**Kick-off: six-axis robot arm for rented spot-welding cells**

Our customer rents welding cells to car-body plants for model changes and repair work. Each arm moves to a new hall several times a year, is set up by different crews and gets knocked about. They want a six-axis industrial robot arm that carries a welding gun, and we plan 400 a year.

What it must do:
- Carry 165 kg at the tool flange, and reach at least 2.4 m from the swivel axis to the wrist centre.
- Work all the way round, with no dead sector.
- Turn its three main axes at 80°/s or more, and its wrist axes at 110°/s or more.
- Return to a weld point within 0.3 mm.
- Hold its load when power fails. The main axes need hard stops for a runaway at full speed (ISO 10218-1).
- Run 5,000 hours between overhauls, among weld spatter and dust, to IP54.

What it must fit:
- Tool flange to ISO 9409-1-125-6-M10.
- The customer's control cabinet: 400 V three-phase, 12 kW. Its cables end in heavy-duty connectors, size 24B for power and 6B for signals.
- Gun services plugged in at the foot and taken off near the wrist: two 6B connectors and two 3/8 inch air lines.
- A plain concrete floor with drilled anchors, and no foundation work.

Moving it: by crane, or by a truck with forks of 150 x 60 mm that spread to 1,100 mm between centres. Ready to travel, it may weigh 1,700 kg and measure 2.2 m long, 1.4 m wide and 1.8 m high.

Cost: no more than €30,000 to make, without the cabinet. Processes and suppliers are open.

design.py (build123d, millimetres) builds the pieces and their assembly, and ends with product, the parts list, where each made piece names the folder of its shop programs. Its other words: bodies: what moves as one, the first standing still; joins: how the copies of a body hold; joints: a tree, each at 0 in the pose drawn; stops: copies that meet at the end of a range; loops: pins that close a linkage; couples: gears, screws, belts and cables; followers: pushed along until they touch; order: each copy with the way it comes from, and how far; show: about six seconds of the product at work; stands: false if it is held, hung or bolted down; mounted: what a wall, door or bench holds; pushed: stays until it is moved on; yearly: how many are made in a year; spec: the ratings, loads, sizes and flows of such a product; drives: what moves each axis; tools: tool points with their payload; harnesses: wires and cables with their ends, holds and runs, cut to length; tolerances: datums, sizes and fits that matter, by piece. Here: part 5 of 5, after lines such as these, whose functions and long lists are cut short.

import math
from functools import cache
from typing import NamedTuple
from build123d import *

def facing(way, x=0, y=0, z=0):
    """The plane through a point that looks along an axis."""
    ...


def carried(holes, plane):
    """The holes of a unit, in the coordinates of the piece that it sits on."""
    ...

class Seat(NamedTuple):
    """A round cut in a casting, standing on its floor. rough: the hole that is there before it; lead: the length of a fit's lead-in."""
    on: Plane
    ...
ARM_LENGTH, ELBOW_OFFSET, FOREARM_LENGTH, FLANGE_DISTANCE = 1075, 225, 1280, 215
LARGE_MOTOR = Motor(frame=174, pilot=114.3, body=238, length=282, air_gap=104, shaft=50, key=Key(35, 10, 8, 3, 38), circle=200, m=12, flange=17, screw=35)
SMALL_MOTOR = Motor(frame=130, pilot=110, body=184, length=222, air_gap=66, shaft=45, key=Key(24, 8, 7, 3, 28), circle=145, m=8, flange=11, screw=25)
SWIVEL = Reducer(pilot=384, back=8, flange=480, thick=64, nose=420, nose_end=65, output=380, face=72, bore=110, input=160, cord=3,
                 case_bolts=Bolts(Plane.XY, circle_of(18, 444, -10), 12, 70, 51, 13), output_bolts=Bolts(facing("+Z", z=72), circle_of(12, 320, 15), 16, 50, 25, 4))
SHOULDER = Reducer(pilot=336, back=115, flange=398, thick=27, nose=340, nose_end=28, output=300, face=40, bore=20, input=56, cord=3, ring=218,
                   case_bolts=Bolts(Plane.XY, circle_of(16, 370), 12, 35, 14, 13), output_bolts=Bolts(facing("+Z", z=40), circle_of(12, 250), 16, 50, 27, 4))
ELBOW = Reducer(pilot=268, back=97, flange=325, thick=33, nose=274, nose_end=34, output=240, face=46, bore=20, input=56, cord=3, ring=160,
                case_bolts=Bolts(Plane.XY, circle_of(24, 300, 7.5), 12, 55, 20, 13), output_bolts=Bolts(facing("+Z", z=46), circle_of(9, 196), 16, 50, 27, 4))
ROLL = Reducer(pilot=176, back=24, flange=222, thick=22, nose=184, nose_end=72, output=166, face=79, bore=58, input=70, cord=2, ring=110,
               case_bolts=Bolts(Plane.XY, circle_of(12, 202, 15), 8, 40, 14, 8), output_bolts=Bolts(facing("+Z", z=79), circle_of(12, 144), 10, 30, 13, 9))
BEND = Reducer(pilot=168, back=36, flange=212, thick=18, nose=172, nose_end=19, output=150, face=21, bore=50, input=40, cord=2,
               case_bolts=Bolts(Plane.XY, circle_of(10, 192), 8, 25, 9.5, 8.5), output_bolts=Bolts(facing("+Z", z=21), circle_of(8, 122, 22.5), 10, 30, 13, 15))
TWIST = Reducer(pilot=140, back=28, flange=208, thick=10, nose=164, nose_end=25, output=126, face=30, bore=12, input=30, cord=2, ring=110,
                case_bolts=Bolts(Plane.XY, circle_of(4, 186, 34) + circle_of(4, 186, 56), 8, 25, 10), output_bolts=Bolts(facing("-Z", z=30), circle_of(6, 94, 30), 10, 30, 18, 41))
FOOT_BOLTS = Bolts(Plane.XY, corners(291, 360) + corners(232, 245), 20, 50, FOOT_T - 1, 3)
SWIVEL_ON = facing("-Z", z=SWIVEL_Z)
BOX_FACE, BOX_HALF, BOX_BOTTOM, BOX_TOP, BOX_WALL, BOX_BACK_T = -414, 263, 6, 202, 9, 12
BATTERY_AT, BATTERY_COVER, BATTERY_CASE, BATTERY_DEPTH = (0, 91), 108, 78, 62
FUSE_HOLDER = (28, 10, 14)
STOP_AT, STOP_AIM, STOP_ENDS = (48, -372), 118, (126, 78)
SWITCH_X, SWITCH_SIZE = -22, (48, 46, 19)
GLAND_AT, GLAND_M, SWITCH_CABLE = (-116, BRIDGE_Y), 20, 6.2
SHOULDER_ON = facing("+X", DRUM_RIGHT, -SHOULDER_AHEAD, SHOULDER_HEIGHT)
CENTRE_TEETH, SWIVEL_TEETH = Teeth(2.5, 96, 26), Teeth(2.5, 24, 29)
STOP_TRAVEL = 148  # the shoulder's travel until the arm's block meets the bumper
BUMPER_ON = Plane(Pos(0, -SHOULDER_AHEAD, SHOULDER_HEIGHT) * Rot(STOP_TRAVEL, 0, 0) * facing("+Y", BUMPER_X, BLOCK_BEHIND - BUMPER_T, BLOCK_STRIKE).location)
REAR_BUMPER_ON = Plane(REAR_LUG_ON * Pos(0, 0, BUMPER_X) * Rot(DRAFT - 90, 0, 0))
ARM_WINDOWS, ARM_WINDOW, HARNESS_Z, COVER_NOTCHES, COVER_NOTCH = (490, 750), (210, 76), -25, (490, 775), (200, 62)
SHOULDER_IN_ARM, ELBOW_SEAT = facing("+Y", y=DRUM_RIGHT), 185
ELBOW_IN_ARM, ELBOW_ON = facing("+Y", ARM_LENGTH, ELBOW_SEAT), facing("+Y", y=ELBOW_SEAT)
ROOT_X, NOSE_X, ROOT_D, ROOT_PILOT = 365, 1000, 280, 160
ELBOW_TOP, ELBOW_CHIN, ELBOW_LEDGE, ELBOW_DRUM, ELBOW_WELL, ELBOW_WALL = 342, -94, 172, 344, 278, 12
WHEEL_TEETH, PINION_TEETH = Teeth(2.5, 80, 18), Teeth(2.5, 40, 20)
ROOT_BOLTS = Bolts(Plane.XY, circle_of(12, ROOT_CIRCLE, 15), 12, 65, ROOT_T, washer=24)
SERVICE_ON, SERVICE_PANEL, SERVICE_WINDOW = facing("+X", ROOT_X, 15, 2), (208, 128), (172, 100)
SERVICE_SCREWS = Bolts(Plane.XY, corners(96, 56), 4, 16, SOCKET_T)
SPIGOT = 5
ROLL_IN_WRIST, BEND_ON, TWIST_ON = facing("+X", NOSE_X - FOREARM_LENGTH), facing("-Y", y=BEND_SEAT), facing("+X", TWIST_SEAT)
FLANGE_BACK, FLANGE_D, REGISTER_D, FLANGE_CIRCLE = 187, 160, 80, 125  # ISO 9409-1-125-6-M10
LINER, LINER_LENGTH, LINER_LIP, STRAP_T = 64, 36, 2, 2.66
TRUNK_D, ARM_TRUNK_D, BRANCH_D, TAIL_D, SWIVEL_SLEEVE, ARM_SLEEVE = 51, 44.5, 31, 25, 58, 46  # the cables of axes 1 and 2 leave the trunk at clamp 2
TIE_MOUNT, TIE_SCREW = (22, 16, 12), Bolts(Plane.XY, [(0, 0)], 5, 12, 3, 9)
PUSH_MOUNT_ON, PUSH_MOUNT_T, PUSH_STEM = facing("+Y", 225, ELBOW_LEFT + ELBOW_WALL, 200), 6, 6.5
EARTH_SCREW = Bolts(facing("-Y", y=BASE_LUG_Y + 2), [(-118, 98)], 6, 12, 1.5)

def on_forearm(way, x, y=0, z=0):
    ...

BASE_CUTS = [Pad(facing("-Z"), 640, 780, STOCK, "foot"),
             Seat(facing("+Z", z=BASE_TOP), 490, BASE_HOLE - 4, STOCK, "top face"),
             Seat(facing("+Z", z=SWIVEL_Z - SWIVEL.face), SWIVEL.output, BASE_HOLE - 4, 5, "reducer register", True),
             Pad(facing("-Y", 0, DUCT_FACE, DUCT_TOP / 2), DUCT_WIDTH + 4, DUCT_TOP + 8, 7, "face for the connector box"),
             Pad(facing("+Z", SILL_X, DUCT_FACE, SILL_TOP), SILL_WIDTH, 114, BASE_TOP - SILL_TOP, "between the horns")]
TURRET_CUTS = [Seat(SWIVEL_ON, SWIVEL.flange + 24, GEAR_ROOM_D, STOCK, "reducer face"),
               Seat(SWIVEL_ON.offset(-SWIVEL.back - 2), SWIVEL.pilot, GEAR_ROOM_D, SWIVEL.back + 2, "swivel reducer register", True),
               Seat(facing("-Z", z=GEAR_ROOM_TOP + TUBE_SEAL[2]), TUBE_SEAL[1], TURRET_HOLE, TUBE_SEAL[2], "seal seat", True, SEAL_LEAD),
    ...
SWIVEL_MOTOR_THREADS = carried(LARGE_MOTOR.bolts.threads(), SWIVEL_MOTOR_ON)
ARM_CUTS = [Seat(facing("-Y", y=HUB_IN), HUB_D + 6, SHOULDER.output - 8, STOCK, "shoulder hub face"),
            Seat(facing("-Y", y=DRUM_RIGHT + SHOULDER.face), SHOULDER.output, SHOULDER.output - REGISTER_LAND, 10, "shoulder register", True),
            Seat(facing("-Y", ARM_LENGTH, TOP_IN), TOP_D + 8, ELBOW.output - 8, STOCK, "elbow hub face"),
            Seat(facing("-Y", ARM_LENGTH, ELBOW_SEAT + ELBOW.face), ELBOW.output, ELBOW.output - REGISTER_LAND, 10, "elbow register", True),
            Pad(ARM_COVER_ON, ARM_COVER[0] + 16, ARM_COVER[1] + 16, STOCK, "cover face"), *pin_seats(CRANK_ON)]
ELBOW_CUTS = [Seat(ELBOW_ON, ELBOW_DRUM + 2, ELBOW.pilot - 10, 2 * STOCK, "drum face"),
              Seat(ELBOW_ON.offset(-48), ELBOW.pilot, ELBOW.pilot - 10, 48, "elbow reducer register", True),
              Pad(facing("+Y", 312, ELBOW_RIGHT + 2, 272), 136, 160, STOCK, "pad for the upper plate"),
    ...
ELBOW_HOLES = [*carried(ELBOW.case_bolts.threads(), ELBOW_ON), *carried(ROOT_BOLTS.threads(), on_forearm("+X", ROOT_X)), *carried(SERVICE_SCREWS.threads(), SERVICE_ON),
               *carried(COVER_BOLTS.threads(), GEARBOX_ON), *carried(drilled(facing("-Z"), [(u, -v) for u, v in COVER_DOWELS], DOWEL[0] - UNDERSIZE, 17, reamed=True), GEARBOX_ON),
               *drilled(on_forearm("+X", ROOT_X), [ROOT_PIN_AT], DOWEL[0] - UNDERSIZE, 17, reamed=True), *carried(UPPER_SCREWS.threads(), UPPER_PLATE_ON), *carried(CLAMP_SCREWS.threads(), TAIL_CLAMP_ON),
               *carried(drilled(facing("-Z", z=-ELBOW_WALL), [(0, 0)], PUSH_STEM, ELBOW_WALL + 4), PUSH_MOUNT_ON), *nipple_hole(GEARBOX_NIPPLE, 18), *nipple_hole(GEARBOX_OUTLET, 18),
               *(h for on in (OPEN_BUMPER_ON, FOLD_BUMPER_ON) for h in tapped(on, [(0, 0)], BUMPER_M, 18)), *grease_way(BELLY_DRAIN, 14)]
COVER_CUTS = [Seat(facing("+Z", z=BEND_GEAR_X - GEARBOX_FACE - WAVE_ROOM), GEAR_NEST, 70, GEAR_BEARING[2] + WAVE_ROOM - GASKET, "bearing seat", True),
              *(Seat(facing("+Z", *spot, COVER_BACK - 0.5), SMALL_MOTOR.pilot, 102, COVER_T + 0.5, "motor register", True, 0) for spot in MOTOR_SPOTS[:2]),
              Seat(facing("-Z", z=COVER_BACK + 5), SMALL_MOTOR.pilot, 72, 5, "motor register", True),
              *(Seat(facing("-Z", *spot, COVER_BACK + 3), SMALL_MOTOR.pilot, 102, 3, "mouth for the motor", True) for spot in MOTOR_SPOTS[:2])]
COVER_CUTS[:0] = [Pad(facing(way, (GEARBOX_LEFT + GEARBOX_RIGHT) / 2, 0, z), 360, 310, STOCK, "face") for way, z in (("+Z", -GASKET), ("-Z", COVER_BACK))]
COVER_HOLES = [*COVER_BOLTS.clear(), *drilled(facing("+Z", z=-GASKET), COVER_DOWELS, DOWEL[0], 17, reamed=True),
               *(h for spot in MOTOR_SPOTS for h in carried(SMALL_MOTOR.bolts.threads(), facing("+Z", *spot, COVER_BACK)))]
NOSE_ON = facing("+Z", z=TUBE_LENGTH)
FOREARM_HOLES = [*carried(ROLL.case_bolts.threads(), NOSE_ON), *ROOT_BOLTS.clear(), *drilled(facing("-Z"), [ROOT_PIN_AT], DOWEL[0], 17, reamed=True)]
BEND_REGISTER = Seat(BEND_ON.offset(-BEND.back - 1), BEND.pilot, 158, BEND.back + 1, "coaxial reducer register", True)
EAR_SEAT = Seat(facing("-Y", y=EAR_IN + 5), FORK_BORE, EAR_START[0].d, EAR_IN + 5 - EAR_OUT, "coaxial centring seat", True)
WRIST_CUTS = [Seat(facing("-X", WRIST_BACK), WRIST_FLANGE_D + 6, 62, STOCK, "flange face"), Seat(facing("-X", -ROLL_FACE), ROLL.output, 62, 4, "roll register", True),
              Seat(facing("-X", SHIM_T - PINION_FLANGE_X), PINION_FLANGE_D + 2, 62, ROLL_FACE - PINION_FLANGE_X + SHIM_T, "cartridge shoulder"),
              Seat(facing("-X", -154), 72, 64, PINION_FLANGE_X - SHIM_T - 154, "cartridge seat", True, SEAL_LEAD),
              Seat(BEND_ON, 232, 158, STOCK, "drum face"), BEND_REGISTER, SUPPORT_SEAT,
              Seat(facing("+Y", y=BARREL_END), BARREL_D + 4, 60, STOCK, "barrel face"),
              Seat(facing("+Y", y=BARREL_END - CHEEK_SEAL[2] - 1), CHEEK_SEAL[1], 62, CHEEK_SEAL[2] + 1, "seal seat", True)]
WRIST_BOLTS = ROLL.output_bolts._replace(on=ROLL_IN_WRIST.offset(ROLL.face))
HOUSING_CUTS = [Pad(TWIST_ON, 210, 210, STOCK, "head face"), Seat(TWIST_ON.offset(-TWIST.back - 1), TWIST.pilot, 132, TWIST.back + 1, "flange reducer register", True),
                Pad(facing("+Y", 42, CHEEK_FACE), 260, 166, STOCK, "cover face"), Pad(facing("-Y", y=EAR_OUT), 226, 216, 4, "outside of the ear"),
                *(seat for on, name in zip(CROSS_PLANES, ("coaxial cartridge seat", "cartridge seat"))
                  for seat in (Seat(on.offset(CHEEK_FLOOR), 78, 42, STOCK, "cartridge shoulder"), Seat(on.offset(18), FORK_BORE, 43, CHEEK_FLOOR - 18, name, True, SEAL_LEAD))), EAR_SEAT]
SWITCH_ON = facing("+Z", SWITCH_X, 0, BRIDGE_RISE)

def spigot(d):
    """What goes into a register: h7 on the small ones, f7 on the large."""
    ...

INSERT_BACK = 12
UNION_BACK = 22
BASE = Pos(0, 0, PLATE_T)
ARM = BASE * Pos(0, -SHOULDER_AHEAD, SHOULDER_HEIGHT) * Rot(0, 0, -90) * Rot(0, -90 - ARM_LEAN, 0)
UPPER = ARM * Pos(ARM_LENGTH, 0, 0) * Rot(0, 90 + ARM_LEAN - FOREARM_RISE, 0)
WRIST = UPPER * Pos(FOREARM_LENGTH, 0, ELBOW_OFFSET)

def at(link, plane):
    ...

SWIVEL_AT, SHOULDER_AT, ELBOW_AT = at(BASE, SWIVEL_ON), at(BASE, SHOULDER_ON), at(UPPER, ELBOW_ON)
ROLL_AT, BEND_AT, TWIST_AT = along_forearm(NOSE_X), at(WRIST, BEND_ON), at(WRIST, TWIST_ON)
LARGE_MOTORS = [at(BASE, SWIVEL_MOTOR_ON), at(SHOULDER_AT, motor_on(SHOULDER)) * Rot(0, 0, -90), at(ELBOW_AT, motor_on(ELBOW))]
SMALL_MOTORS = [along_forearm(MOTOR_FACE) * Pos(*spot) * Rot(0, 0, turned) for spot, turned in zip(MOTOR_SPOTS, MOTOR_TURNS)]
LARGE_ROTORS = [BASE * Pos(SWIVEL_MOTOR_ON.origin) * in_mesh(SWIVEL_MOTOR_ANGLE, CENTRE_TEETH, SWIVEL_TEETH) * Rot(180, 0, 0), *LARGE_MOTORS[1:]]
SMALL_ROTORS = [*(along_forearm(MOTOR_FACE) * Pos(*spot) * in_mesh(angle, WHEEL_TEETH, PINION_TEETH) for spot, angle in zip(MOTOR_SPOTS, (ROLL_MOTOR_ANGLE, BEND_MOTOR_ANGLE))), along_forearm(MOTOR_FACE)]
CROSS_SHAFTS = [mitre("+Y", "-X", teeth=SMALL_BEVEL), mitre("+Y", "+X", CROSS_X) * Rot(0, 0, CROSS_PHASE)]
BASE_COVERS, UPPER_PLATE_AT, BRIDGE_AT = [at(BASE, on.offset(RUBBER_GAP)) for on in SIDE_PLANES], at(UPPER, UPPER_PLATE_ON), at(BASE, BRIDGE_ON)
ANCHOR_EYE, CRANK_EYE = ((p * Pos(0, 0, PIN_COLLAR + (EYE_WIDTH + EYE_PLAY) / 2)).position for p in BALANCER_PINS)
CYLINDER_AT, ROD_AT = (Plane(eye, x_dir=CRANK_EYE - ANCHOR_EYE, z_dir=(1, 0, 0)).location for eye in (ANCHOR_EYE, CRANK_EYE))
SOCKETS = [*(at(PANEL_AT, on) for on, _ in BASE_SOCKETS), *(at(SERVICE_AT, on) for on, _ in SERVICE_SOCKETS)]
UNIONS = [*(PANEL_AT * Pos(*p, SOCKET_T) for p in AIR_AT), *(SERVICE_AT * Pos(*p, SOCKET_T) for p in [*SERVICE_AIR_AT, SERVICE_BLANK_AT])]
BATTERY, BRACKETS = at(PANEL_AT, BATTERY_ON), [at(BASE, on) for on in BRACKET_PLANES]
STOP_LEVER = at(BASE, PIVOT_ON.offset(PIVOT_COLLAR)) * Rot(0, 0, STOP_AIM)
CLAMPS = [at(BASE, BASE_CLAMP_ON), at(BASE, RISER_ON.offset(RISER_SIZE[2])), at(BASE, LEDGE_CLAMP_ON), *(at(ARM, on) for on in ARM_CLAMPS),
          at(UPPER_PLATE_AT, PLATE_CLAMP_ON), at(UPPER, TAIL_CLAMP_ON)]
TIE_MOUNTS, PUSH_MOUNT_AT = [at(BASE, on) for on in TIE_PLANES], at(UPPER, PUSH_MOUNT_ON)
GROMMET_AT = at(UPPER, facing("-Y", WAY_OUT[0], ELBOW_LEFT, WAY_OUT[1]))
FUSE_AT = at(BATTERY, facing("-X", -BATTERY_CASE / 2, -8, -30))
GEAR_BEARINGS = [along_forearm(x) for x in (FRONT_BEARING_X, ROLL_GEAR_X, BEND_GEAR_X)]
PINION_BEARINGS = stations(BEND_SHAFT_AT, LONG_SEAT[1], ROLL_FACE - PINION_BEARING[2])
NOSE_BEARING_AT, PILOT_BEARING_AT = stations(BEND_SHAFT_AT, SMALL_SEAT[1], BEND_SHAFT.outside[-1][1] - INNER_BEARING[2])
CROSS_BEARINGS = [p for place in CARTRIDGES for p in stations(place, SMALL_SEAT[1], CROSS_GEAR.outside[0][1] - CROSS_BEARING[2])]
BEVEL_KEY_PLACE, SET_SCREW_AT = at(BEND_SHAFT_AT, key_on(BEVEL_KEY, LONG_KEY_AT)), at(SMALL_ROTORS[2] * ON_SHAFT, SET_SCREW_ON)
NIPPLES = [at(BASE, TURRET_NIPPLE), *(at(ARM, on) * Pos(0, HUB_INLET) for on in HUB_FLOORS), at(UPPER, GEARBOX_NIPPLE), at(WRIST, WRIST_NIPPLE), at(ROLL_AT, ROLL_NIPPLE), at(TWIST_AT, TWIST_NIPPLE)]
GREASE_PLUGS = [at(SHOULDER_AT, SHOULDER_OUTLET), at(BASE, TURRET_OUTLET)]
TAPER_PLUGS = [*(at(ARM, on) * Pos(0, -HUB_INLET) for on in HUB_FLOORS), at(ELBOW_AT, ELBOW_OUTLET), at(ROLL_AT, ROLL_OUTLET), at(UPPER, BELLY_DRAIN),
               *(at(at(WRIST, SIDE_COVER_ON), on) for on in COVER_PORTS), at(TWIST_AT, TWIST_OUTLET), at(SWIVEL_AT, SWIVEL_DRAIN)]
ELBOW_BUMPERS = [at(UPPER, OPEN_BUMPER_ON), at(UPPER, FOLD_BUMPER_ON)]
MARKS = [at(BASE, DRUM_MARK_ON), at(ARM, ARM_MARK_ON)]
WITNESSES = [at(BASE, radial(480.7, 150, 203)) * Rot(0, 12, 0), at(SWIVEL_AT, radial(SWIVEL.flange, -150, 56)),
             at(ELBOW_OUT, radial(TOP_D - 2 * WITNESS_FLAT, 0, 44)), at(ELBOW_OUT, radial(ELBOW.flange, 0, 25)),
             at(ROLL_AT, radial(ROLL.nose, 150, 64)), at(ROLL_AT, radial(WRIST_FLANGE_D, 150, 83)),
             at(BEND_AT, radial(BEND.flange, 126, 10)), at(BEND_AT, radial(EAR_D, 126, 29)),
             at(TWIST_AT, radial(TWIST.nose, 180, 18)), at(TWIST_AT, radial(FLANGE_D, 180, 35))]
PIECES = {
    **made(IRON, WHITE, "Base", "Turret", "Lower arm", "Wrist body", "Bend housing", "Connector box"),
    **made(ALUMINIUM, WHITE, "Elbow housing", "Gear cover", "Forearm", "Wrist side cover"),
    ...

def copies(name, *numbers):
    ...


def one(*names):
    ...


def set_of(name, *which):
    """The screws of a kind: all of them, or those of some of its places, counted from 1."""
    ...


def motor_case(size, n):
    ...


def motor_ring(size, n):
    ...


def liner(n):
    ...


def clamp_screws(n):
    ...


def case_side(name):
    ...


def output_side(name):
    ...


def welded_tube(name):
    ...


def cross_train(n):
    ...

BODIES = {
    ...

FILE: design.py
    "head": [*one("Bend housing", "Wrist side cover", "Wrist gasket", "Centring pin", "Support bearing inner", "Wrist outlet screw"), *copies("Cross cartridge O-ring", 1, 2), *output_side("Bend"), *case_side("Twist"),
             *copies("Cross cartridge", 1, 2), *copies("Cross bearing outer", 1, 2, 3, 4), *set_of("Cartridge screw"), *set_of("Side cover screw"),
             "Grease nipple-7", *copies("Port screw", 6, 7, 8, 9), *copies("Witness plate", 8, 9)],
    "rear cross shaft": cross_train(1),
    "front cross shaft": cross_train(2),
    "twist input": [*one("Twist reducer input", "Bevel end screw"), "Twist bevel gear-4"],
    "flange": one("Tool flange", "Twist output O-ring") + output_side("Twist") + ["Witness plate-10"],
}


def point(place, x=0, y=0, z=0):
    return (place * Pos(x, y, z)).position


def way(place, x=0, y=0, z=0):
    return point(place, x, y, z) - place.position


UP, RIGHT, FRONT, AHEAD = Vector(0, 0, 1), Vector(1, 0, 0), Vector(0, -1, 0), way(UPPER, 1)


def hinge(name, on, place, axis, moves=None, **more):
    return {"name": name, "type": "hinge", "on": on, "moves": moves or name, "at": place.position, "axis": axis, **more}


STOP_RANGE = sorted(end - STOP_AIM for end in STOP_ENDS)
JOINTS = [
    hinge("swivel", "base", SWIVEL_AT, UP, "turret", range=[-180, 180]),
    hinge("shoulder", "turret", SHOULDER_AT, RIGHT, "lower arm", range=[-19, STOP_TRAVEL - 2]),
    hinge("elbow", "lower arm", ELBOW_AT, -RIGHT, "forearm", range=[-15, 235]),
    hinge("roll", "forearm", ROLL_AT, AHEAD, "wrist", range=[-360, 360]),
    hinge("bend", "wrist", BEND_AT, RIGHT, "head", range=[-125, 125]),
    hinge("twist", "head", TWIST_AT, AHEAD, "flange", range=[-360, 360]),
    hinge("stop lever", "base", STOP_LEVER, UP, range=STOP_RANGE),
    hinge("balancer", "turret", CYLINDER_AT, RIGHT),
    {"name": "balancer rod", "type": "slide", "on": "balancer", "moves": "balancer rod", "at": CRANK_EYE, "axis": way(CYLINDER_AT, 1)},
    hinge("centre gear", "turret", SWIVEL_AT, UP),
    hinge("swivel rotor", "turret", LARGE_ROTORS[0], UP),
    hinge("shoulder rotor", "turret", LARGE_ROTORS[1], RIGHT),
    hinge("elbow rotor", "forearm", LARGE_ROTORS[2], -RIGHT),
    hinge("roll drive", "forearm", GEAR_BEARINGS[0], AHEAD),
    hinge("roll rotor", "forearm", SMALL_ROTORS[0], AHEAD),
    hinge("bend input", "wrist", BEND_AT, RIGHT),
    hinge("bend drive", "wrist", PINION_BEARINGS[0], AHEAD),  # its gear runs in the gear cover and in the roll gear
    hinge("bend rotor", "forearm", SMALL_ROTORS[1], AHEAD),
    hinge("twist input", "head", TWIST_AT, AHEAD),
    hinge("front cross shaft", "head", CROSS_BEARINGS[2], RIGHT),
    hinge("rear cross shaft", "head", CROSS_BEARINGS[0], RIGHT),
    hinge("twist drive", "wrist", NOSE_BEARING_AT, AHEAD),  # its rear end is the rotor, which runs in its motor on the forearm
]


def geared(follows, drive, ratio, follower, driver):
    return {"follows": follows, "drive": drive, "ratio": ratio, "between": [follower, driver]}


def reduced(follows, name, ratio):
    return {**geared(follows, name.lower(), ratio, f"{name} reducer input-1", f"{name} reducer output-1"), "unit": True}


WRIST_STAGE = -WHEEL_TEETH.count / PINION_TEETH.count
# The wrist is a differential: the bend motor also turns with roll, and the twist motor with roll and bend. Each couple gives only its own axis's share
COUPLES = [
    reduced("centre gear", "Swivel", -40),
    geared("swivel rotor", "centre gear", -CENTRE_TEETH.count / SWIVEL_TEETH.count, "Swivel pinion-1", "Centre gear-1"),
    reduced("shoulder rotor", "Shoulder", 200),
    reduced("elbow rotor", "Elbow", -180),
    reduced("roll drive", "Roll", 70),
    geared("roll rotor", "roll drive", WRIST_STAGE, "Roll pinion-1", "Roll gear-1"),
    reduced("bend input", "Bend", 70),
    geared("bend drive", "bend input", -1, "Bend bevel pinion-1", "Bend bevel gear-1"),
    geared("bend rotor", "bend drive", WRIST_STAGE, "Bend pinion-1", "Bend gear-1"),
    reduced("twist input", "Twist", 85),
    geared("front cross shaft", "twist input", -1, "Twist bevel gear-3", "Twist bevel gear-4"),
    geared("rear cross shaft", "front cross shaft", -1, "Cross gear-1", "Cross gear-2"),
    geared("twist drive", "rear cross shaft", 1, "Twist bevel gear-1", "Twist bevel gear-2"),
]


def drive(joint, size, n, rated, speed, **more):
    return {"joint": joint, "by": [f"{size} motor stator-{n}", f"{size} motor rotor-{n}"], "rated": rated, "peak": 2.5 * rated, "speed": speed, "brake": True, **more}


def pressed(name, ring, seats):
    return [[f"{name} bearing {ring}-{n}", seat, "press"] for n, seat in enumerate(seats, 1)]


JOINS = [
    *([f"Forklift pocket-{n}", f"Pocket bracket-{n}", "weld"] for n in (1, 2, 3, 4)),  # MAG fillet welds
    ["Stop tongue-1", "Stop hub-1", "weld"], ["Stop rib-1", "Stop hub-1", "weld"], ["Stop rib-1", "Stop tongue-1", "weld"],
    *([f"{name} spline sleeve-{n}", f"{name} drive tube-1", "weld"] for name in ("Outer", "Middle", "Inner") for n in (1, 2)),  # TIG butt welds on a mandrel, dressed flush
    ["Balancer pin-1", "Turret-1", "press"], ["Balancer pin-2", "Lower arm-1", "press"], ["Stack grommet-1", "Cable stack-1", "press"],
    ["Stop pivot pin-1", "Connector box-1", "press"], ["Centring pin-1", "Bend housing-1", "press"], ["Cable stack-1", "Turret-1", "press"],
    ["Roll seal-1", "Elbow housing-1", "press"], ["Bend seal-1", "Roll gear-1", "press"], ["Coupling seal-1", "Bend gear-1", "press"],
    ["Bend seal-2", "Pinion cartridge-1", "press"], ["Twist seal-1", "Bend shaft-1", "press"], ["Root diamond pin-1", "Elbow housing-1", "press"],
    ["Cable tube-1", "Swivel reducer output-1", "press"], ["Tube seal-1", "Turret-1", "press"], ["Cheek seal-1", "Wrist body-1", "press"],
    ["Cover dowel-1", "Elbow housing-1", "press"], ["Cover diamond pin-1", "Elbow housing-1", "press"],
    *([f"Steady O-ring-{n}", "Middle drive tube-1", "press"] for n in (1, 2)),
    *([f"Steady bearing inner-{n}", "Inner drive tube-1", "glue"] for n in (1, 2)), ["Gear bearing outer-2", "Roll gear-1", "glue"],  # retaining compound
    ["Battery fuse-1", "Battery case-1", "glue"], ["Zero mark-1", "Turret-1", "glue"], ["Zero mark-2", "Lower arm-1", "glue"],
    *([f"Witness plate-{n}", on, "glue"] for n, on in enumerate(one("Base", "Swivel reducer case", "Lower arm", "Elbow reducer case", "Roll reducer case", "Wrist body",
                                                                    "Bend reducer case", "Bend housing", "Twist reducer case", "Tool flange"), 1)),
    ["Harness grommet-1", "Elbow housing-1", "snap"], ["Trunk grommet-1", "Elbow housing-1", "snap"], ["Push mount-1", "Elbow housing-1", "snap"],
    *pressed("Gear", "inner", one("Roll gear", "Bend gear", "Bend gear")), *pressed("Support", "outer", one("Wrist body")), *pressed("Steady", "outer", 2 * one("Steady bush")),
    *pressed("Pinion", "inner", 2 * one("Bend shaft")), *pressed("Pilot", "inner", one("Twist shaft")), *pressed("Cross", "inner", copies("Cross shaft", 1, 1, 2, 2)),
    *pressed("Hub", "inner", one("Roll gear")), *pressed("Nose", "inner", one("Twist shaft")),
]


# ---------------------------------------------------------------- the product: order of assembly

def put(names, side=None, travel=None):
    step = {"put": [names] if isinstance(names, str) else names}
    return step if side is None else {**step, "from": side, "travel": travel}


def lead(names, *moves):
    return {**put(names), "path": moves}


def group(name, *steps):
    return {"group": name, "steps": steps}


def unit(name):
    return one(f"{name} reducer case", f"{name} reducer output", f"{name} reducer input")


def bearing(name, n):
    return [f"{name} bearing inner-{n}", f"{name} bearing outer-{n}"]


def fit_on(name, places, n, travel=70):
    return put(f"{name}-{n}", way(places[n - 1], z=1), travel)


def fit_reducer(name, side, travel, *before):
    return [group(f"{name} reducer", put(unit(name)), put(f"{name} O-ring-1", -side, 140), *before), put(f"@{name} reducer", side, travel), put(set_of(f"{name} case bolt"), side, travel)]


def fit_motor(size, n, side, travel, *before):
    return [group(f"{size} motor {n}", put([*motor_case(size, n), f"{size} motor rotor-{n}"]), put(motor_ring(size, n), -side, 70), *before),
            put(f"@{size} motor {n}", side, travel), put(set_of(f"{size} motor bolt", n), side, travel)]


def fit_clamp(n, *path):
    lift = way(CLAMPS[n - 1], z=1)
    return [group(f"clamp {n}", put(f"Clamp strap-{n}"), put(liner(n), -lift, 80)),
            *(lead(names, *path) if path else put(names, lift, 700) for names in (f"@clamp {n}", clamp_screws(n)))]


def fit_sockets(out, sockets, screws, unions, nuts):
    return [*(put([f"{kind} socket-{n}", f"{kind} insert-{n}"], out, 60) for kind, n in sockets), put(screws, out, 60), put(unions, out, 70), put(nuts, -out, 40)]


def weld_tube(name, *then):
    tube, rear, front = welded_tube(name)
    return group(f"{name} tube", put(tube), put(rear, -AHEAD, 20), put(front, AHEAD, 20), *then)


def build_cross_shaft(n):
    side = way(CROSS_SHAFTS[n - 1], 1)
    return group(f"cross shaft {n}", put(f"Cross shaft-{n}"), put(f"Small key-{n + 1}", side, 20), put(f"Shaft clip-{n + 1}", -side, 30), put(f"Twist bevel gear-{n + 1}", RIGHT, 110),
                 put(bearing("Cross", 2 * n - 1), RIGHT, 90), put(f"Cross cartridge-{n}", RIGHT, 90), put(bearing("Cross", 2 * n), RIGHT, 50), put(f"Small key-{n + 3}", side, 50),
                 put(f"Cross cartridge O-ring-{n}", -RIGHT, 70))


# Each bearing is pressed by its tight ring before its other ring is slid home. The balancer goes on empty and is charged in place.
# Clamp 3 is tightened with the arm upright, when the crank has drawn back from over its inner screw.
# Clamp 1 is closed round the trunk in front of the box and pushed in with it. The splines are coated with molybdenum paste.
# Lip seals pass splines and threads on a fitting sleeve. The bend reducer's case bolts get their full torque last, once the head swings freely on both its bearings.
# The grease rooms are filled last, two thirds full, with semi-fluid grease and their outlets open.
ORDER = [
    put("Floor plate-1"),
    group("swivel reducer", put(unit("Swivel")), put("Cable tube-1", -UP, 160), put("Centre gear-1", UP, 80), put(set_of("Centre gear screw"), UP, 80), put("Swivel O-ring-1", UP, 100),
          fit_on("Port screw", TAPER_PLUGS, 10)),
    group("turret", put("Turret-1"), lead("Cable stack-1", UP * 60, -FRONT * 500), put(one("Tube seal", "Stop dog", "Zone cam"), -UP, 120), put(set_of("Cam bolt"), -UP, 100), put("Dog bolt-1", UP, 600), put("Balancer pin-1", RIGHT, 200),
          put("Shoulder bumper-1", BUMPER_ON.z_dir, 80), put("Shoulder bumper-2", REAR_BUMPER_ON.z_dir, 120),
          put("@swivel reducer", -UP, 160), put(set_of("Swivel case bolt"), -UP, 120)),
    group("base", put("Base-1"), put("@turret", UP, 40), put(set_of("Swivel output bolt"), -UP, 250)),
    put("@base", UP, 50), *(lead(name, UP * 80, Vector(p) * 1.5) for name, p in zip(set_of("Foot bolt"), FOOT_BOLTS.points)),
    group("stop lever", put("Stop hub-1"), *(put(name, way(STOP_LEVER, 1), 140) for name in one("Stop tongue", "Stop rib"))),
    group("connector box", put("Connector box-1"), put(one("Stop pivot pin", "Cable gland") + set_of("Box blanking screw"), UP, 80), put("@stop lever", UP, 200)),
    put("@connector box", FRONT, 350), put(set_of("Box bolt"), FRONT, 320),

    put(["Grease nipple-1", "Grease plug-2", "Tie mount-2"], UP, 600), put("Tie mount screw-2", UP, 600),
    *fit_motor("Large", 1, UP, 650, put("Swivel pinion-1", -UP, 80), put("Large end screw-1", -UP, 60)),
    put("Tie mount-1", -RIGHT, 500), put("Tie mount screw-1", -RIGHT, 500),
    *fit_reducer("Shoulder", RIGHT, 600, fit_on("Grease plug", GREASE_PLUGS, 1)), *fit_motor("Large", 2, -RIGHT, 600),
    group("lower arm", put("Lower arm-1"), put("Balancer pin-2", RIGHT, 160)), put("Shoulder output O-ring-1", RIGHT, 500), put("@lower arm", RIGHT, 600),
    put([*set_of("Shoulder output bolt"), *set_of("Hub blanking screw"), "Arm blanking screw-1", "Grease nipple-2", "Port screw-1"], RIGHT, 450),
    group("elbow", put("Elbow housing-1"), *fit_reducer("Elbow", RIGHT, 160, fit_on("Port screw", TAPER_PLUGS, 3)), put("Elbow output O-ring-1", RIGHT, 20), *fit_motor("Large", 3, -RIGHT, 370),
          put(one("Cover dowel", "Cover diamond pin"), -AHEAD, 30), put("Root diamond pin-1", AHEAD, 30), put(["Grease nipple-4", "Relief valve-1"], RIGHT, 130), lead("Push mount-1", RIGHT * 80, AHEAD * 200),
          fit_on("Port screw", TAPER_PLUGS, 5), *(lead(f"Elbow bumper-{n}", way(place, z=20), RIGHT * 120) for n, place in enumerate(ELBOW_BUMPERS, 1))),
    put("@elbow", -RIGHT, 800), put(set_of("Elbow output bolt") + ["Grease nipple-3", "Port screw-2"], RIGHT, 350),
    put("Forearm-1", AHEAD, 900), *(lead(name, AHEAD * 300, way(ROLL_AT, *p) * 0.2, AHEAD * 600) for name, p in zip(set_of("Root bolt"), ROOT_BOLTS.points)),
    *fit_reducer("Roll", AHEAD, 300, fit_on("Grease nipple", NIPPLES, 6), fit_on("Port screw", TAPER_PLUGS, 4)), put("Roll output O-ring-1", AHEAD, 200),
    group("twist pinion", put("Twist shaft-1"), put("Small key-1", RIGHT, 20), put("Shaft clip-1", -RIGHT, 30), put("Twist bevel gear-1", -AHEAD, 280), put(bearing("Nose", 1), -AHEAD, 260)),
    group("sealed cartridge", put("Pinion cartridge-1"), put("Bend seal-2", AHEAD, 40)),
    group("pinion cartridge", put("Bend shaft-1"), put("Large key-1", RIGHT, 20), put("Bend bevel pinion-1", -AHEAD, 230), put(bearing("Pinion", 1), -AHEAD, 200), put("@sealed cartridge", -AHEAD, 200),
          put(bearing("Pinion", 2), -AHEAD, 70), put("Lock nut-1", -AHEAD, 60), put("Twist seal-1", -AHEAD, 30), put("@twist pinion", AHEAD, 270), put(bearing("Pilot", 1), -AHEAD, 50), put("Pilot spacer-1", -AHEAD, 50),
          put("Shaft clip-4", -RIGHT, 70), put("Cartridge shim-1", AHEAD, 190), put("Pinion cartridge O-ring-1", AHEAD, 180)),
    build_cross_shaft(1), build_cross_shaft(2),
    group("wrist", put("Wrist body-1"), put(bearing("Support", 1), -RIGHT, 160), put("@pinion cartridge", -AHEAD, 200), put(set_of("Pinion cartridge screw"), -AHEAD, 110), put("Cheek seal-1", RIGHT, 70),
          *fit_reducer("Bend", -RIGHT, 90, put("Bend bevel gear-1", RIGHT, 30), put("Small end screw-3", RIGHT, 40)),
          put("Bend housing-1", AHEAD, 230), put("Centring pin-1", -RIGHT, 50), put(set_of("Bend output bolt"), -RIGHT, 60), put(["Grease nipple-5", "Wrist outlet screw-1"], way(WRIST, z=1), 90),
          put("@cross shaft 1", RIGHT, 100), put("@cross shaft 2", RIGHT, 100), put(set_of("Cartridge screw"), RIGHT, 60), put("Cross gear-1", RIGHT, 40), put("Cross gear-2", RIGHT, 40),
          *(lead(f"Shaft clip-{n + 5}", way(place, -22), RIGHT * 20) for n, place in enumerate(CROSS_SHAFTS)),
          put("Wrist gasket-1", RIGHT, 30), put("Wrist side cover-1", RIGHT, 30), put([*set_of("Side cover screw"), *copies("Port screw", 6, 7, 8)], RIGHT, 40),
          *fit_reducer("Twist", AHEAD, 100, fit_on("Grease nipple", NIPPLES, 7), fit_on("Port screw", TAPER_PLUGS, 9), put("Twist output O-ring-1", AHEAD, 20), put("Tool flange-1", AHEAD, 20), put(set_of("Twist output bolt"), -AHEAD, 100),
                       put("Twist bevel gear-4", -AHEAD, 30), put("Bevel end screw-1", -AHEAD, 30))),
    put("@wrist", AHEAD, 120), *(lead(name, AHEAD * 42, way(ROLL_AT, *p) * 3) for name, p in zip(set_of("Roll output bolt"), ROLL.output_bolts.points)),
    group("steady", put("Steady bush-1"), *(put(names, side, 30) for n, side in ((1, -AHEAD), (2, AHEAD)) for names in (bearing("Steady", n), f"Steady O-ring-{n}"))),
    weld_tube("Outer"), weld_tube("Middle"), weld_tube("Inner", put("@steady", -AHEAD, 620)),
    group("roll gear", put("Roll gear-1"), put("Bend seal-1", -AHEAD, 40), put(bearing("Hub", 1), AHEAD, 110), put(bearing("Gear", 1), AHEAD, 80)),
    group("bend gear", put("Bend gear-1"), put("Coupling seal-1", -AHEAD, 60), put(bearing("Gear", 2), AHEAD, 80), put(bearing("Gear", 3), -AHEAD, 30)),
    group("gear cover", put("Gear cover-1"), put("Wave spring-1", AHEAD, 30)),
    put("@Outer tube", -AHEAD, 1220), put("@Middle tube", -AHEAD, 1310), put("@Inner tube", -AHEAD, 1270), put("Roll seal-1", -AHEAD, 130), put("@roll gear", -AHEAD, 180), put("@bend gear", -AHEAD, 130),
    put("Gearbox gasket-1", -AHEAD, 40), put("@gear cover", -AHEAD, 40), put(set_of("Gear cover bolt"), -AHEAD, 70),
    *fit_motor("Small", 1, -AHEAD, 330, put("Roll pinion-1", AHEAD, 60), put("Small end screw-1", AHEAD, 60)),
    *fit_motor("Small", 2, -AHEAD, 330, put("Bend pinion-1", AHEAD, 60), put("Small end screw-2", AHEAD, 40)),
    *fit_motor("Small", 3, -AHEAD, 330, put("Coupling-1", AHEAD, 60), put("Coupling set screw-1", way(SET_SCREW_AT, z=1), 80)),
    put("Trunk grommet-1", RIGHT, 450), put("Upper plate-1", RIGHT, 450), put(set_of("Upper plate screw"), RIGHT, 450),
    group("bridge", put("Stop bridge-1"), put(one("Zone switch", "Zone switch head"), -UP, 130), put(set_of("Switch screw"), UP, 30)),
    lead("@bridge", UP * 45, FRONT * 400), lead(set_of("Bridge screw"), UP * 30, FRONT * 400),
    put("Harness grommet-1", -RIGHT, 500), put("Earth screw-1", FRONT, 420),
    group("base clamp", put("Clamp carrier-1"), *fit_clamp(1)), lead("@base clamp", UP * 14, FRONT * 420), put(set_of("Carrier screw"), FRONT, 420),
    lead("Stack grommet-1", UP * 90, -RIGHT * 600), put("Clamp riser-1", -FRONT, 700), *fit_clamp(2),
    put(one("Balancer cylinder", "Balancer rod"), RIGHT, 300), put(copies("Balancer end screw", 1, 2), RIGHT, 300), *fit_clamp(3, UP * 14, -FRONT * 70, RIGHT * 300),
    put("Cable guard-1", RIGHT, 300), lead(set_of("Guard screw"), UP * 30, RIGHT * 300),
    put("Arm cover-1", RIGHT, 200), put(set_of("Arm cover screw"), RIGHT, 220), *fit_clamp(4), *fit_clamp(5), *fit_clamp(6), *fit_clamp(7),
    group("base panel", put("Base panel-1"),
          *fit_sockets(FRONT, [("Power", 1), ("Signal", 1), ("Tool", 1), ("Tool", 2)], set_of("Power socket screw") + set_of("Socket screw", 1, 2, 3), copies("Air union", 1, 2), copies("Union nut", 1, 2)),
          put("Battery case-1", FRONT, 110), put(set_of("Battery case screw"), FRONT, 60), lead("Battery fuse-1", -RIGHT * 10, -FRONT * 60)),
    put("Base panel gasket-1", FRONT, 200), put("@base panel", FRONT, 250), put(set_of("Base panel screw"), FRONT, 200),
    group("service panel", put("Service panel-1"), *fit_sockets(AHEAD, [("Tool", 3), ("Tool", 4)], set_of("Socket screw", 4, 5), [*copies("Air union", 3, 4), "Blanking plug-1"], copies("Union nut", 3, 4, 5))),
    *(lead(name, AHEAD * 40, -RIGHT * 700) for name in ("Service panel gasket-1", "@service panel")), lead(set_of("Service panel screw"), AHEAD * 60, -RIGHT * 700),
    *(put(names, side, 300) for n, side in ((1, RIGHT), (2, -RIGHT)) for names in (f"Base cover gasket-{n}", f"Base cover-{n}", set_of("Base cover screw", n))),
    put(copies("Cell", 1, 2, 3, 4), FRONT, 250), put("Battery cover-1", FRONT, 200), put(set_of("Battery cover screw"), FRONT, 200),
    *(fit_on("Zero mark", MARKS, n, 10) for n in (1, 2)), *(fit_on("Witness plate", WITNESSES, n, 20) for n in range(1, 11)),
    *(step for n, place in enumerate(BRACKETS, 1) for step in (group(f"pocket {n}", put(f"Pocket bracket-{n}"), put(f"Forklift pocket-{n}", UP, 20), put(f"Eyebolt-{n}", UP, 130)),
                                                               put(f"@pocket {n}", way(place, 1), 320), lead(set_of("Pocket bolt", n), UP * 160, way(place, 400)))),
]


# ---------------------------------------------------------------- the product: wiring
# Drives, supplies and the stop circuit are in the controller's cabinet; the arm's wiring ends at the base panel.
#   400 V three-phase, from six servo amplifiers: 14 A lasting to each large motor (4 mm2), 5.5 A to each small one (1.5 mm2); power socket.
#     With its balancer the shoulder draws 13 A to hold the payload at full stretch; it draws more only while it lifts or speeds up.
#   24 V brake rail, from the cabinet's brake relays: 1.3 A and 0.7 A, on a pair in each motor cable; without it the brakes close.
#   5 V encoder rail and serial data, from the axis control board: 0.3 A each; signal socket.
#   6 V from the four cells through a 0.5 A fuse, which keeps the encoders' turn counts; two splices share it out to the six cables.
#   24 V sensor rail: the zone switch, to an input of the controller. The stop button opens the amplifiers' contactor and the brake relays.
#   Two tool cables and two air hoses run from the base panel to the service panel under the forearm.
#   Earth: the power insert's leading contact, which is bonded to its housing, has one terminal for each motor's earth core and one for the wire to the base.
#   The trunk, in its wear sleeve, makes an open turn on the floor of the base, which winds and unwinds, and then rises along the swivel axis.
#     The swivel's 180 degrees each way are spread over 1.5 m: 120 degrees a metre, where its thickest cables bear 133.

MOTORS = [(f"{size} motor", n, motor, place) for size, motor, places in (("Large", LARGE_MOTOR, LARGE_MOTORS), ("Small", SMALL_MOTOR, SMALL_MOTORS)) for n, place in enumerate(places, 1)]
M23_PINS = (1, 2, 6, 4, 5)  # U, V, W, brake + and brake - of an M23 power connector, 5 + PE; its leading earth contact stands in place of 3
PLUG_EXITS = [-UP, -FRONT, way(UPPER, z=1), AHEAD, AHEAD, -RIGHT]


def insert_end(name, n, amps):
    return {"on": f"{name} socket-{n}", "drawn": f"{name} insert-{n}", "by": "heavy-duty", "amps": amps, "keyed": "coding pins", "fitted_in_place": True,
            **behind(SOCKETS[("Power", "Signal", "Tool").index(name) + n - 1], INSERT_BACK)}


def behind(place, depth):
    return {"at": point(place, z=-depth), "out": way(place, z=-1)}


def motor_ends(axis):
    name, n, motor, place = MOTORS[axis - 1]
    return {f"{end} {axis}": {"on": f"{name} {part}-{n}", "by": plug, "at": point(at(place, on)), "out": way(at(place, on), z=1), "exit": PLUG_EXITS[axis - 1], "keyed": "axis label and length"}
            for end, part, plug, on in (("motor", "stator", "M23 6", motor.power_socket), ("encoder", "encoder", "M12 8", motor.encoder_socket))}


def cable(kind, d, start, end, first, cores, pins=range(1, 9), earth=()):
    return {"kind": kind, "d": d, "from": start, "to": end,
            "cores": [*([net, str(n), str(pin), colour, amps] for n, (pin, (net, colour, amps)) in enumerate(zip(pins, cores), first + 1)), *earth]}


def axis_cables(axis):
    mm2, d, amps, brake = (4, 13.5, 14, 1.3) if axis <= 3 else (1.5, 10, 5.5, 0.7)
    return [cable(f"4x{mm2} screened torsion robot cable with brake pair", d, "power", f"motor {axis}", 5 * axis - 5,
                  [(f"U{axis}", "brown", amps), (f"V{axis}", "black", amps), (f"W{axis}", "grey", amps), (f"BRAKE{axis}", "white 0.5 mm2", brake), (f"BRAKE{axis}_0V", "blue 0.5 mm2", brake)],
                  M23_PINS, [["PE", f"PE{axis}", "PE", "green-yellow", 0]]),
            cable("6x0.25 screened torsion robot cable", 7, "signal", f"encoder {axis}", 6 * axis - 6,
                  [("+5V", "red 0.5 mm2", 0.3), ("0V", "black 0.5 mm2", 0.3), (f"DATA{axis}_P", "green", 0.02), (f"DATA{axis}_N", "yellow", 0.02), ("+6V", "pink", 0.01), ("BATT_0V", "grey", 0.01)])]


def tied(*via):
    return {"via": via, "cover": "ties"}


def sleeved(bore, *via):
    return {"via": via, "cover": f"grey sleeve {bore}"}


def on_turret(*points):
    return [point(BASE, *p) for p in points]


def on_elbow(*points):
    return [point(UPPER, *p) for p in points]


AXES = range(1, 7)
BASE_LOOP = [(45, -70, 45), (150, 20, 40), (140, 135, 40), (10, 192, 40), (-120, 150, 40), (-135, 50, 50), (-45, 0, 85)]  # laid by hand through the side windows
CUFF, CUFF_SIDES = 30, {3: -1, 4: -1, 5: 1, 6: -1}  # the loops' wide sleeves end short of their clamps
ZONE_PLUG, ZONE_CORES = point(BASE, *GLAND_AT, 135), [("+24V", "brown", 0.1), ("ZONE", "black", 0.1), ("0V", "blue", 0.1)]
SWITCH_LEAD = {
    "name": "Zone switch", "after": "@bridge",
    "ends": {"switch": {"on": "Zone switch-1", "by": "lead", "at": point(at(BRIDGE_AT, SWITCH_ON), -SWITCH_SIZE[0] / 2, 0, -SWITCH_SIZE[2] / 2), "out": -RIGHT},
             "plug": {"by": "JST SM 3", "mates": "Arm.zone", "at": ZONE_PLUG, "out": UP, "fitted_in_place": True}},
    "holds": {"gland": {"by": "Cable gland-1", "at": point(BASE, *GLAND_AT, BOX_TOP + 10), "along": UP}},
    "runs": [["switch", 116, "gland", 67, "plug"]],
    "cables": [cable("3x0.34 heavy PUR cable", SWITCH_CABLE, "plug", "switch", 0, ZONE_CORES)],
}
HARNESS = {
    "name": "Arm", "after": "Harness grommet-1",
    "ends": {"power": insert_end("Power", 1, 40), "signal": insert_end("Signal", 1, 10), **{f"tool {n}": insert_end("Tool", n, 10) for n in (1, 2, 3, 4)},
             **{f"air {n}": {"on": f"Air union-{n}", "by": "fitting", **behind(UNIONS[n - 1], UNION_BACK)} for n in (1, 2, 3, 4)},
             **{name: end for axis in AXES for name, end in motor_ends(axis).items()},
             "cells": {"on": "Battery case-1", "by": "solder", "at": point(BATTERY, -BATTERY_CASE / 2, 20, 8 - BATTERY_DEPTH), "out": -RIGHT, "row": UP, "pitch": 8},
             "fuse": {"on": "Battery fuse-1", "by": "solder", "at": point(FUSE_AT, z=FUSE_HOLDER[2]), "out": -RIGHT, "row": UP, "pitch": 20},
             **{pole: {"by": "splice", "at": point(BATTERY, x, -42, -52), "along": UP} for pole, x in (("plus", -62), ("minus", -80))},
             "zone": {"by": "JST SM 3", "mates": "Zone switch.plug", "at": ZONE_PLUG, "out": -UP},
             "earth": {"on": "Earth screw-1", "by": "ring M6", "at": point(at(BASE, EARTH_SCREW.on), *EARTH_SCREW.points[0]), "out": -UP, "row": FRONT}},
    "holds": {**{f"clamp {n}": {"by": liner(n), "at": point(place, z=LINER / 2), "along": way(place, y=1)} for n, place in enumerate(CLAMPS, 1)},
              **{f"cuff {n}": {"at": point(CLAMPS[n - 1], 0, side * CUFF, LINER / 2), "along": way(CLAMPS[n - 1], y=1)} for n, side in CUFF_SIDES.items()},
              "grommet": {"by": "Harness grommet-1", "at": point(GROMMET_AT, z=-ELBOW_WALL / 2), "along": RIGHT},
              **{f"tie {n}": {"tie": f"Tie mount-{n}", "at": point(place, z=TIE_MOUNT[2] + lift), "along": way(place, y=1)} for n, place, lift in zip((1, 2), TIE_MOUNTS, (13, 24))},
              "tie 3": {"tie": "Push mount-1", "at": point(PUSH_MOUNT_AT, z=PUSH_MOUNT_T + 16), "along": way(UPPER, z=1)},
              "cell fork": {"at": point(BATTERY, -90, 4, -52), "along": RIGHT},
              "fork": {"at": point(UPPER, 290, 90, 286), "along": RIGHT}},
    "runs": [tied("power", 330, "clamp 1"), tied("signal", 292, "clamp 1"),
             *([end, length, "clamp 1"] for end, length in (("tool 1", 315), ("tool 2", 342), ("air 1", 316), ("air 2", 360))),
             ["power", 340, *on_turret((-125, -320, 70), (-118, -240, 45), (-118, -185, 45)), "earth"], ["cells", 55, "cell fork", 70, "signal"], ["fuse", 50, "cell fork"], ["zone", 95, "signal"],
             ["plus", 60, "cell fork"], ["minus", 50, "cell fork"],
             sleeved(SWIVEL_SLEEVE, "clamp 1", 1500, *on_turret(*BASE_LOOP, (0, 0, 180), (0, 0, 400)), "clamp 2"),
             tied("clamp 2", 440, *on_turret((-15, -5, 755), (-75, -40, 790), (-118, -85, 745)), "tie 1"),
             *(["tie 1", length, *on_turret((-160, -20, low)), end] for end, length, low in (("motor 1", 475, 425), ("encoder 1", 395, 500))),
             *(["tie 1", length, *on_turret((-160, -120, 540)), end] for end, length in (("motor 2", 355), ("encoder 2", 390))),
             sleeved(ARM_SLEEVE, "clamp 2", 805, *on_turret((5, 35, 785), (20, 115, 818), (40, 195, 785), (55, 225, 690), (65, 200, 540), (105, 145, 435)), "tie 2"),
             sleeved(ARM_SLEEVE, "tie 2", 380, *on_turret((245, 0, 415), (310, -60, 452), (336, -120, 476)), "clamp 3"),
             *([f"clamp {n}", CUFF, f"cuff {n}"] for n in CUFF_SIDES),
             sleeved(72, "cuff 3", 830, *on_turret((400, -370, 530), (440, -430, 660), (420, -350, 780), (395, -170, 820)), "cuff 4"),
             sleeved(ARM_SLEEVE, "clamp 4", 556, *(point(ARM, x, y, HARNESS_Z) for x, y in ((500, 322), (610, 305), (720, 332))), "clamp 5"),
             sleeved(66, "cuff 5", 685, *on_turret((480, 540, 1170), (550, 510, 1300), (470, 380, 1430), (350, 335, 1468)), "cuff 6"),
             ["clamp 6", 163, "fork", 186, "grommet"], tied("grommet", 510, *on_elbow((200, -220, 290), (50, -246, 290)), "clamp 7"),
             tied("fork", 240, *on_elbow((265, 10, 300), (235, -50, 275)), "tie 3"),
             *(["tie 3", length, end] for end, length in (("tool 3", 335), ("tool 4", 300), ("air 3", 285), ("air 4", 295))),
             *(["grommet", length, *on_elbow((210, -200, 230)), end] for end, length in (("motor 3", 400), ("encoder 3", 415))),
             *(["clamp 7", length, end] for end, length in (("motor 4", 205), ("encoder 4", 270), ("motor 5", 255), ("encoder 5", 310), ("motor 6", 585), ("encoder 6", 490)))],
    "wires": [["PE", "power.PE7", "earth.1", "4 mm2 green-yellow"], ["CELL_PLUS", "cells.1", "fuse.1", "AWG22 red", 0.06], ["+6V", "fuse.2", "plus.1", "AWG22 red", 0.06],
              ["BATT_0V", "cells.2", "minus.1", "AWG22 black", 0.06],
              *(["+6V", "plus.1", f"signal.{6 * axis - 1}", "AWG24 red", 0.01] for axis in AXES), *(["BATT_0V", "minus.1", f"signal.{6 * axis}", "AWG24 black", 0.01] for axis in AXES)],
    "cables": [*(c for axis in AXES for c in axis_cables(axis)),
               cable("3x0.34 cable", 4.5, "signal", "zone", 36, ZONE_CORES),
               {"kind": "24x0.34 torsion robot cable", "d": 12, "from": "tool 1", "to": "tool 3", "amps": 1},
               {"kind": "12x1 torsion robot cable", "d": 13.5, "from": "tool 2", "to": "tool 4", "amps": 4},
               *({"kind": "PU hose 14x9.5", "d": 14, "from": f"air {n}", "to": f"air {n + 2}"} for n in (1, 2))],
}


# ---------------------------------------------------------------- the product: what is held closer than usual

ZONES = {"motor": 0.1, "bearing": 0.06, "cartridge": 0.06, "dowel": 0.07, "coaxial": 0.02}


def held_close(cuts, holes, datum="register"):
    """Registers are H8 and bored seats IT7; those that set a mesh or carry a shaft are closely placed, like their dowels. Other holes stand where the jig puts them."""
    fits = [(cut.name, cut.on.from_local_coords((cut.d / 2, 0, max(cut.height / 2, cut.height - 8)))) for cut in cuts if cut.name.endswith(("register", "seat"))]
    return {"datums": [next(p for name, p in fits if name.endswith(datum))],
            "features": [*({"at": p, "size": "H8" if name.endswith("register") else "JS7", "position": ZONES.get(name.split()[0], 0.2)} for name, p in fits),
                         *({"at": h.at + h.along * 4, "d": h.tap or h.d, "position": ZONES["dowel"] if h.reamed else 0.25} for h in holes if not h.flat)]}


def case_holes(unit, on):
    return carried(unit.case_bolts.threads(), on)


TOLERANCES = {
    "Base": held_close(BASE_CUTS, carried(SWIVEL.output_bolts.clear(), SWIVEL_ON)),
    "Turret": held_close(TURRET_CUTS, case_holes(SWIVEL, SWIVEL_ON) + SWIVEL_MOTOR_THREADS + case_holes(SHOULDER, SHOULDER_ON)),
    "Lower arm": held_close(ARM_CUTS, carried(SHOULDER.output_bolts.clear(), SHOULDER_IN_ARM) + carried(ELBOW.output_bolts.clear(), ELBOW_IN_ARM)),
    "Elbow housing": held_close(ELBOW_CUTS, case_holes(ELBOW, ELBOW_ON) + carried(ROOT_BOLTS.threads(), on_forearm("+X", ROOT_X)) + carried(SERVICE_SCREWS.threads(), SERVICE_ON)
                                + [h for h in ELBOW_HOLES if h.reamed]),
    "Gear cover": held_close(COVER_CUTS, [h for h in COVER_HOLES if h.tap or h.reamed], "seat"),
    "Forearm": held_close([Seat(facing("+Z", z=-SPIGOT), spigot(ROOT_PILOT), 0, SPIGOT, "root register"), Seat(NOSE_ON.offset(-ROLL.back), ROLL.pilot, 0, ROLL.back, "roll reducer register")],
                          FOREARM_HOLES),
    "Wrist body": held_close(WRIST_CUTS, case_holes(BEND, BEND_ON) + WRIST_BOLTS.clear(), BEND_REGISTER.name),
    "Bend housing": held_close(HOUSING_CUTS, case_holes(TWIST, TWIST_ON) + carried(BEND.output_bolts.clear(), BEND_ON), EAR_SEAT.name),
}

ROBOT_KG, PLATE_KG, POCKETS_KG = 1100, 270, 42

product = {
    "name": "Six-axis industrial robot arm, 165 kg payload",
    "yearly": 400,
    "pieces": PIECES,
    "bodies": BODIES,
    "joins": JOINS,
    "joints": JOINTS,
    "couples": COUPLES,
    "loops": [{"between": ["balancer rod", "lower arm"], "at": CRANK_EYE, "axis": RIGHT}],
    "followers": [{"joint": "stop lever", "between": ["Stop tongue-1", "Stop dog-1"], "pushed": True}],
    "stops": [{"joint": "stop lever", "at": angle, "between": ["Stop tongue-1", "Base-1"]} for angle in STOP_RANGE],
    # With full payload at full stretch gravity asks 9400 N m of the shoulder. The balancer gives 3800 there and leaves 5600 to the drive.
    # Its rating is the motor's 38 N m through 200:1 at 80 % efficiency; its peak is the reducer's.
    # The twist motor turns with bend as well as with roll
    "drives": [drive("swivel", "Large", 1, 4200, 110), drive("shoulder", "Large", 2, 6080, 90, peak=17500), drive("elbow", "Large", 3, 4900, 100),
               drive("roll", "Small", 1, 920, 130), drive("bend", "Small", 2, 920, 130, **{"with": "roll"}), drive("twist", "Small", 3, 460, 210, **{"with": "roll"})],
    "tools": [{"on": "Tool flange-1", "at": point(WRIST, FLANGE_DISTANCE), "payload_kg": 165}],
    "harnesses": [HARNESS, SWITCH_LEAD],
    "tolerances": TOLERANCES,
    "order": ORDER,
    "show": [{"move": {"shoulder": 62, "elbow": 58, "bend": 40}, "seconds": 1.3},
             {"move": {"swivel": -55, "shoulder": 92, "elbow": 70, "roll": 35, "bend": 68, "twist": 90}, "seconds": 1.3},
             {"move": {"swivel": -10, "shoulder": 68, "elbow": 72, "roll": 0, "bend": 30, "twist": 0}, "seconds": 1},
             {"move": {"swivel": 50, "shoulder": 88, "elbow": 88, "roll": -90, "bend": -60, "twist": -150}, "seconds": 1.3},
             {"move": {"swivel": 0, "shoulder": 0, "elbow": 0, "roll": 0, "bend": 0, "twist": 0}, "seconds": 1.6}],
    "stands": False,
    "mounted": ["Floor plate-1"],
    # Gaskets close the covers and panels, flange sealant the joints of the base, and grommets the harness's ways; only sleeved cable lies in the open lower arm.
    "spec": {"grams": 1000 * (ROBOT_KG + PLATE_KG + POCKETS_KG), "volts": 400, "watts": 12000, "ip": 54, "mates": [["Tool flange-1", f"PCD {FLANGE_CIRCLE}"]]},
}
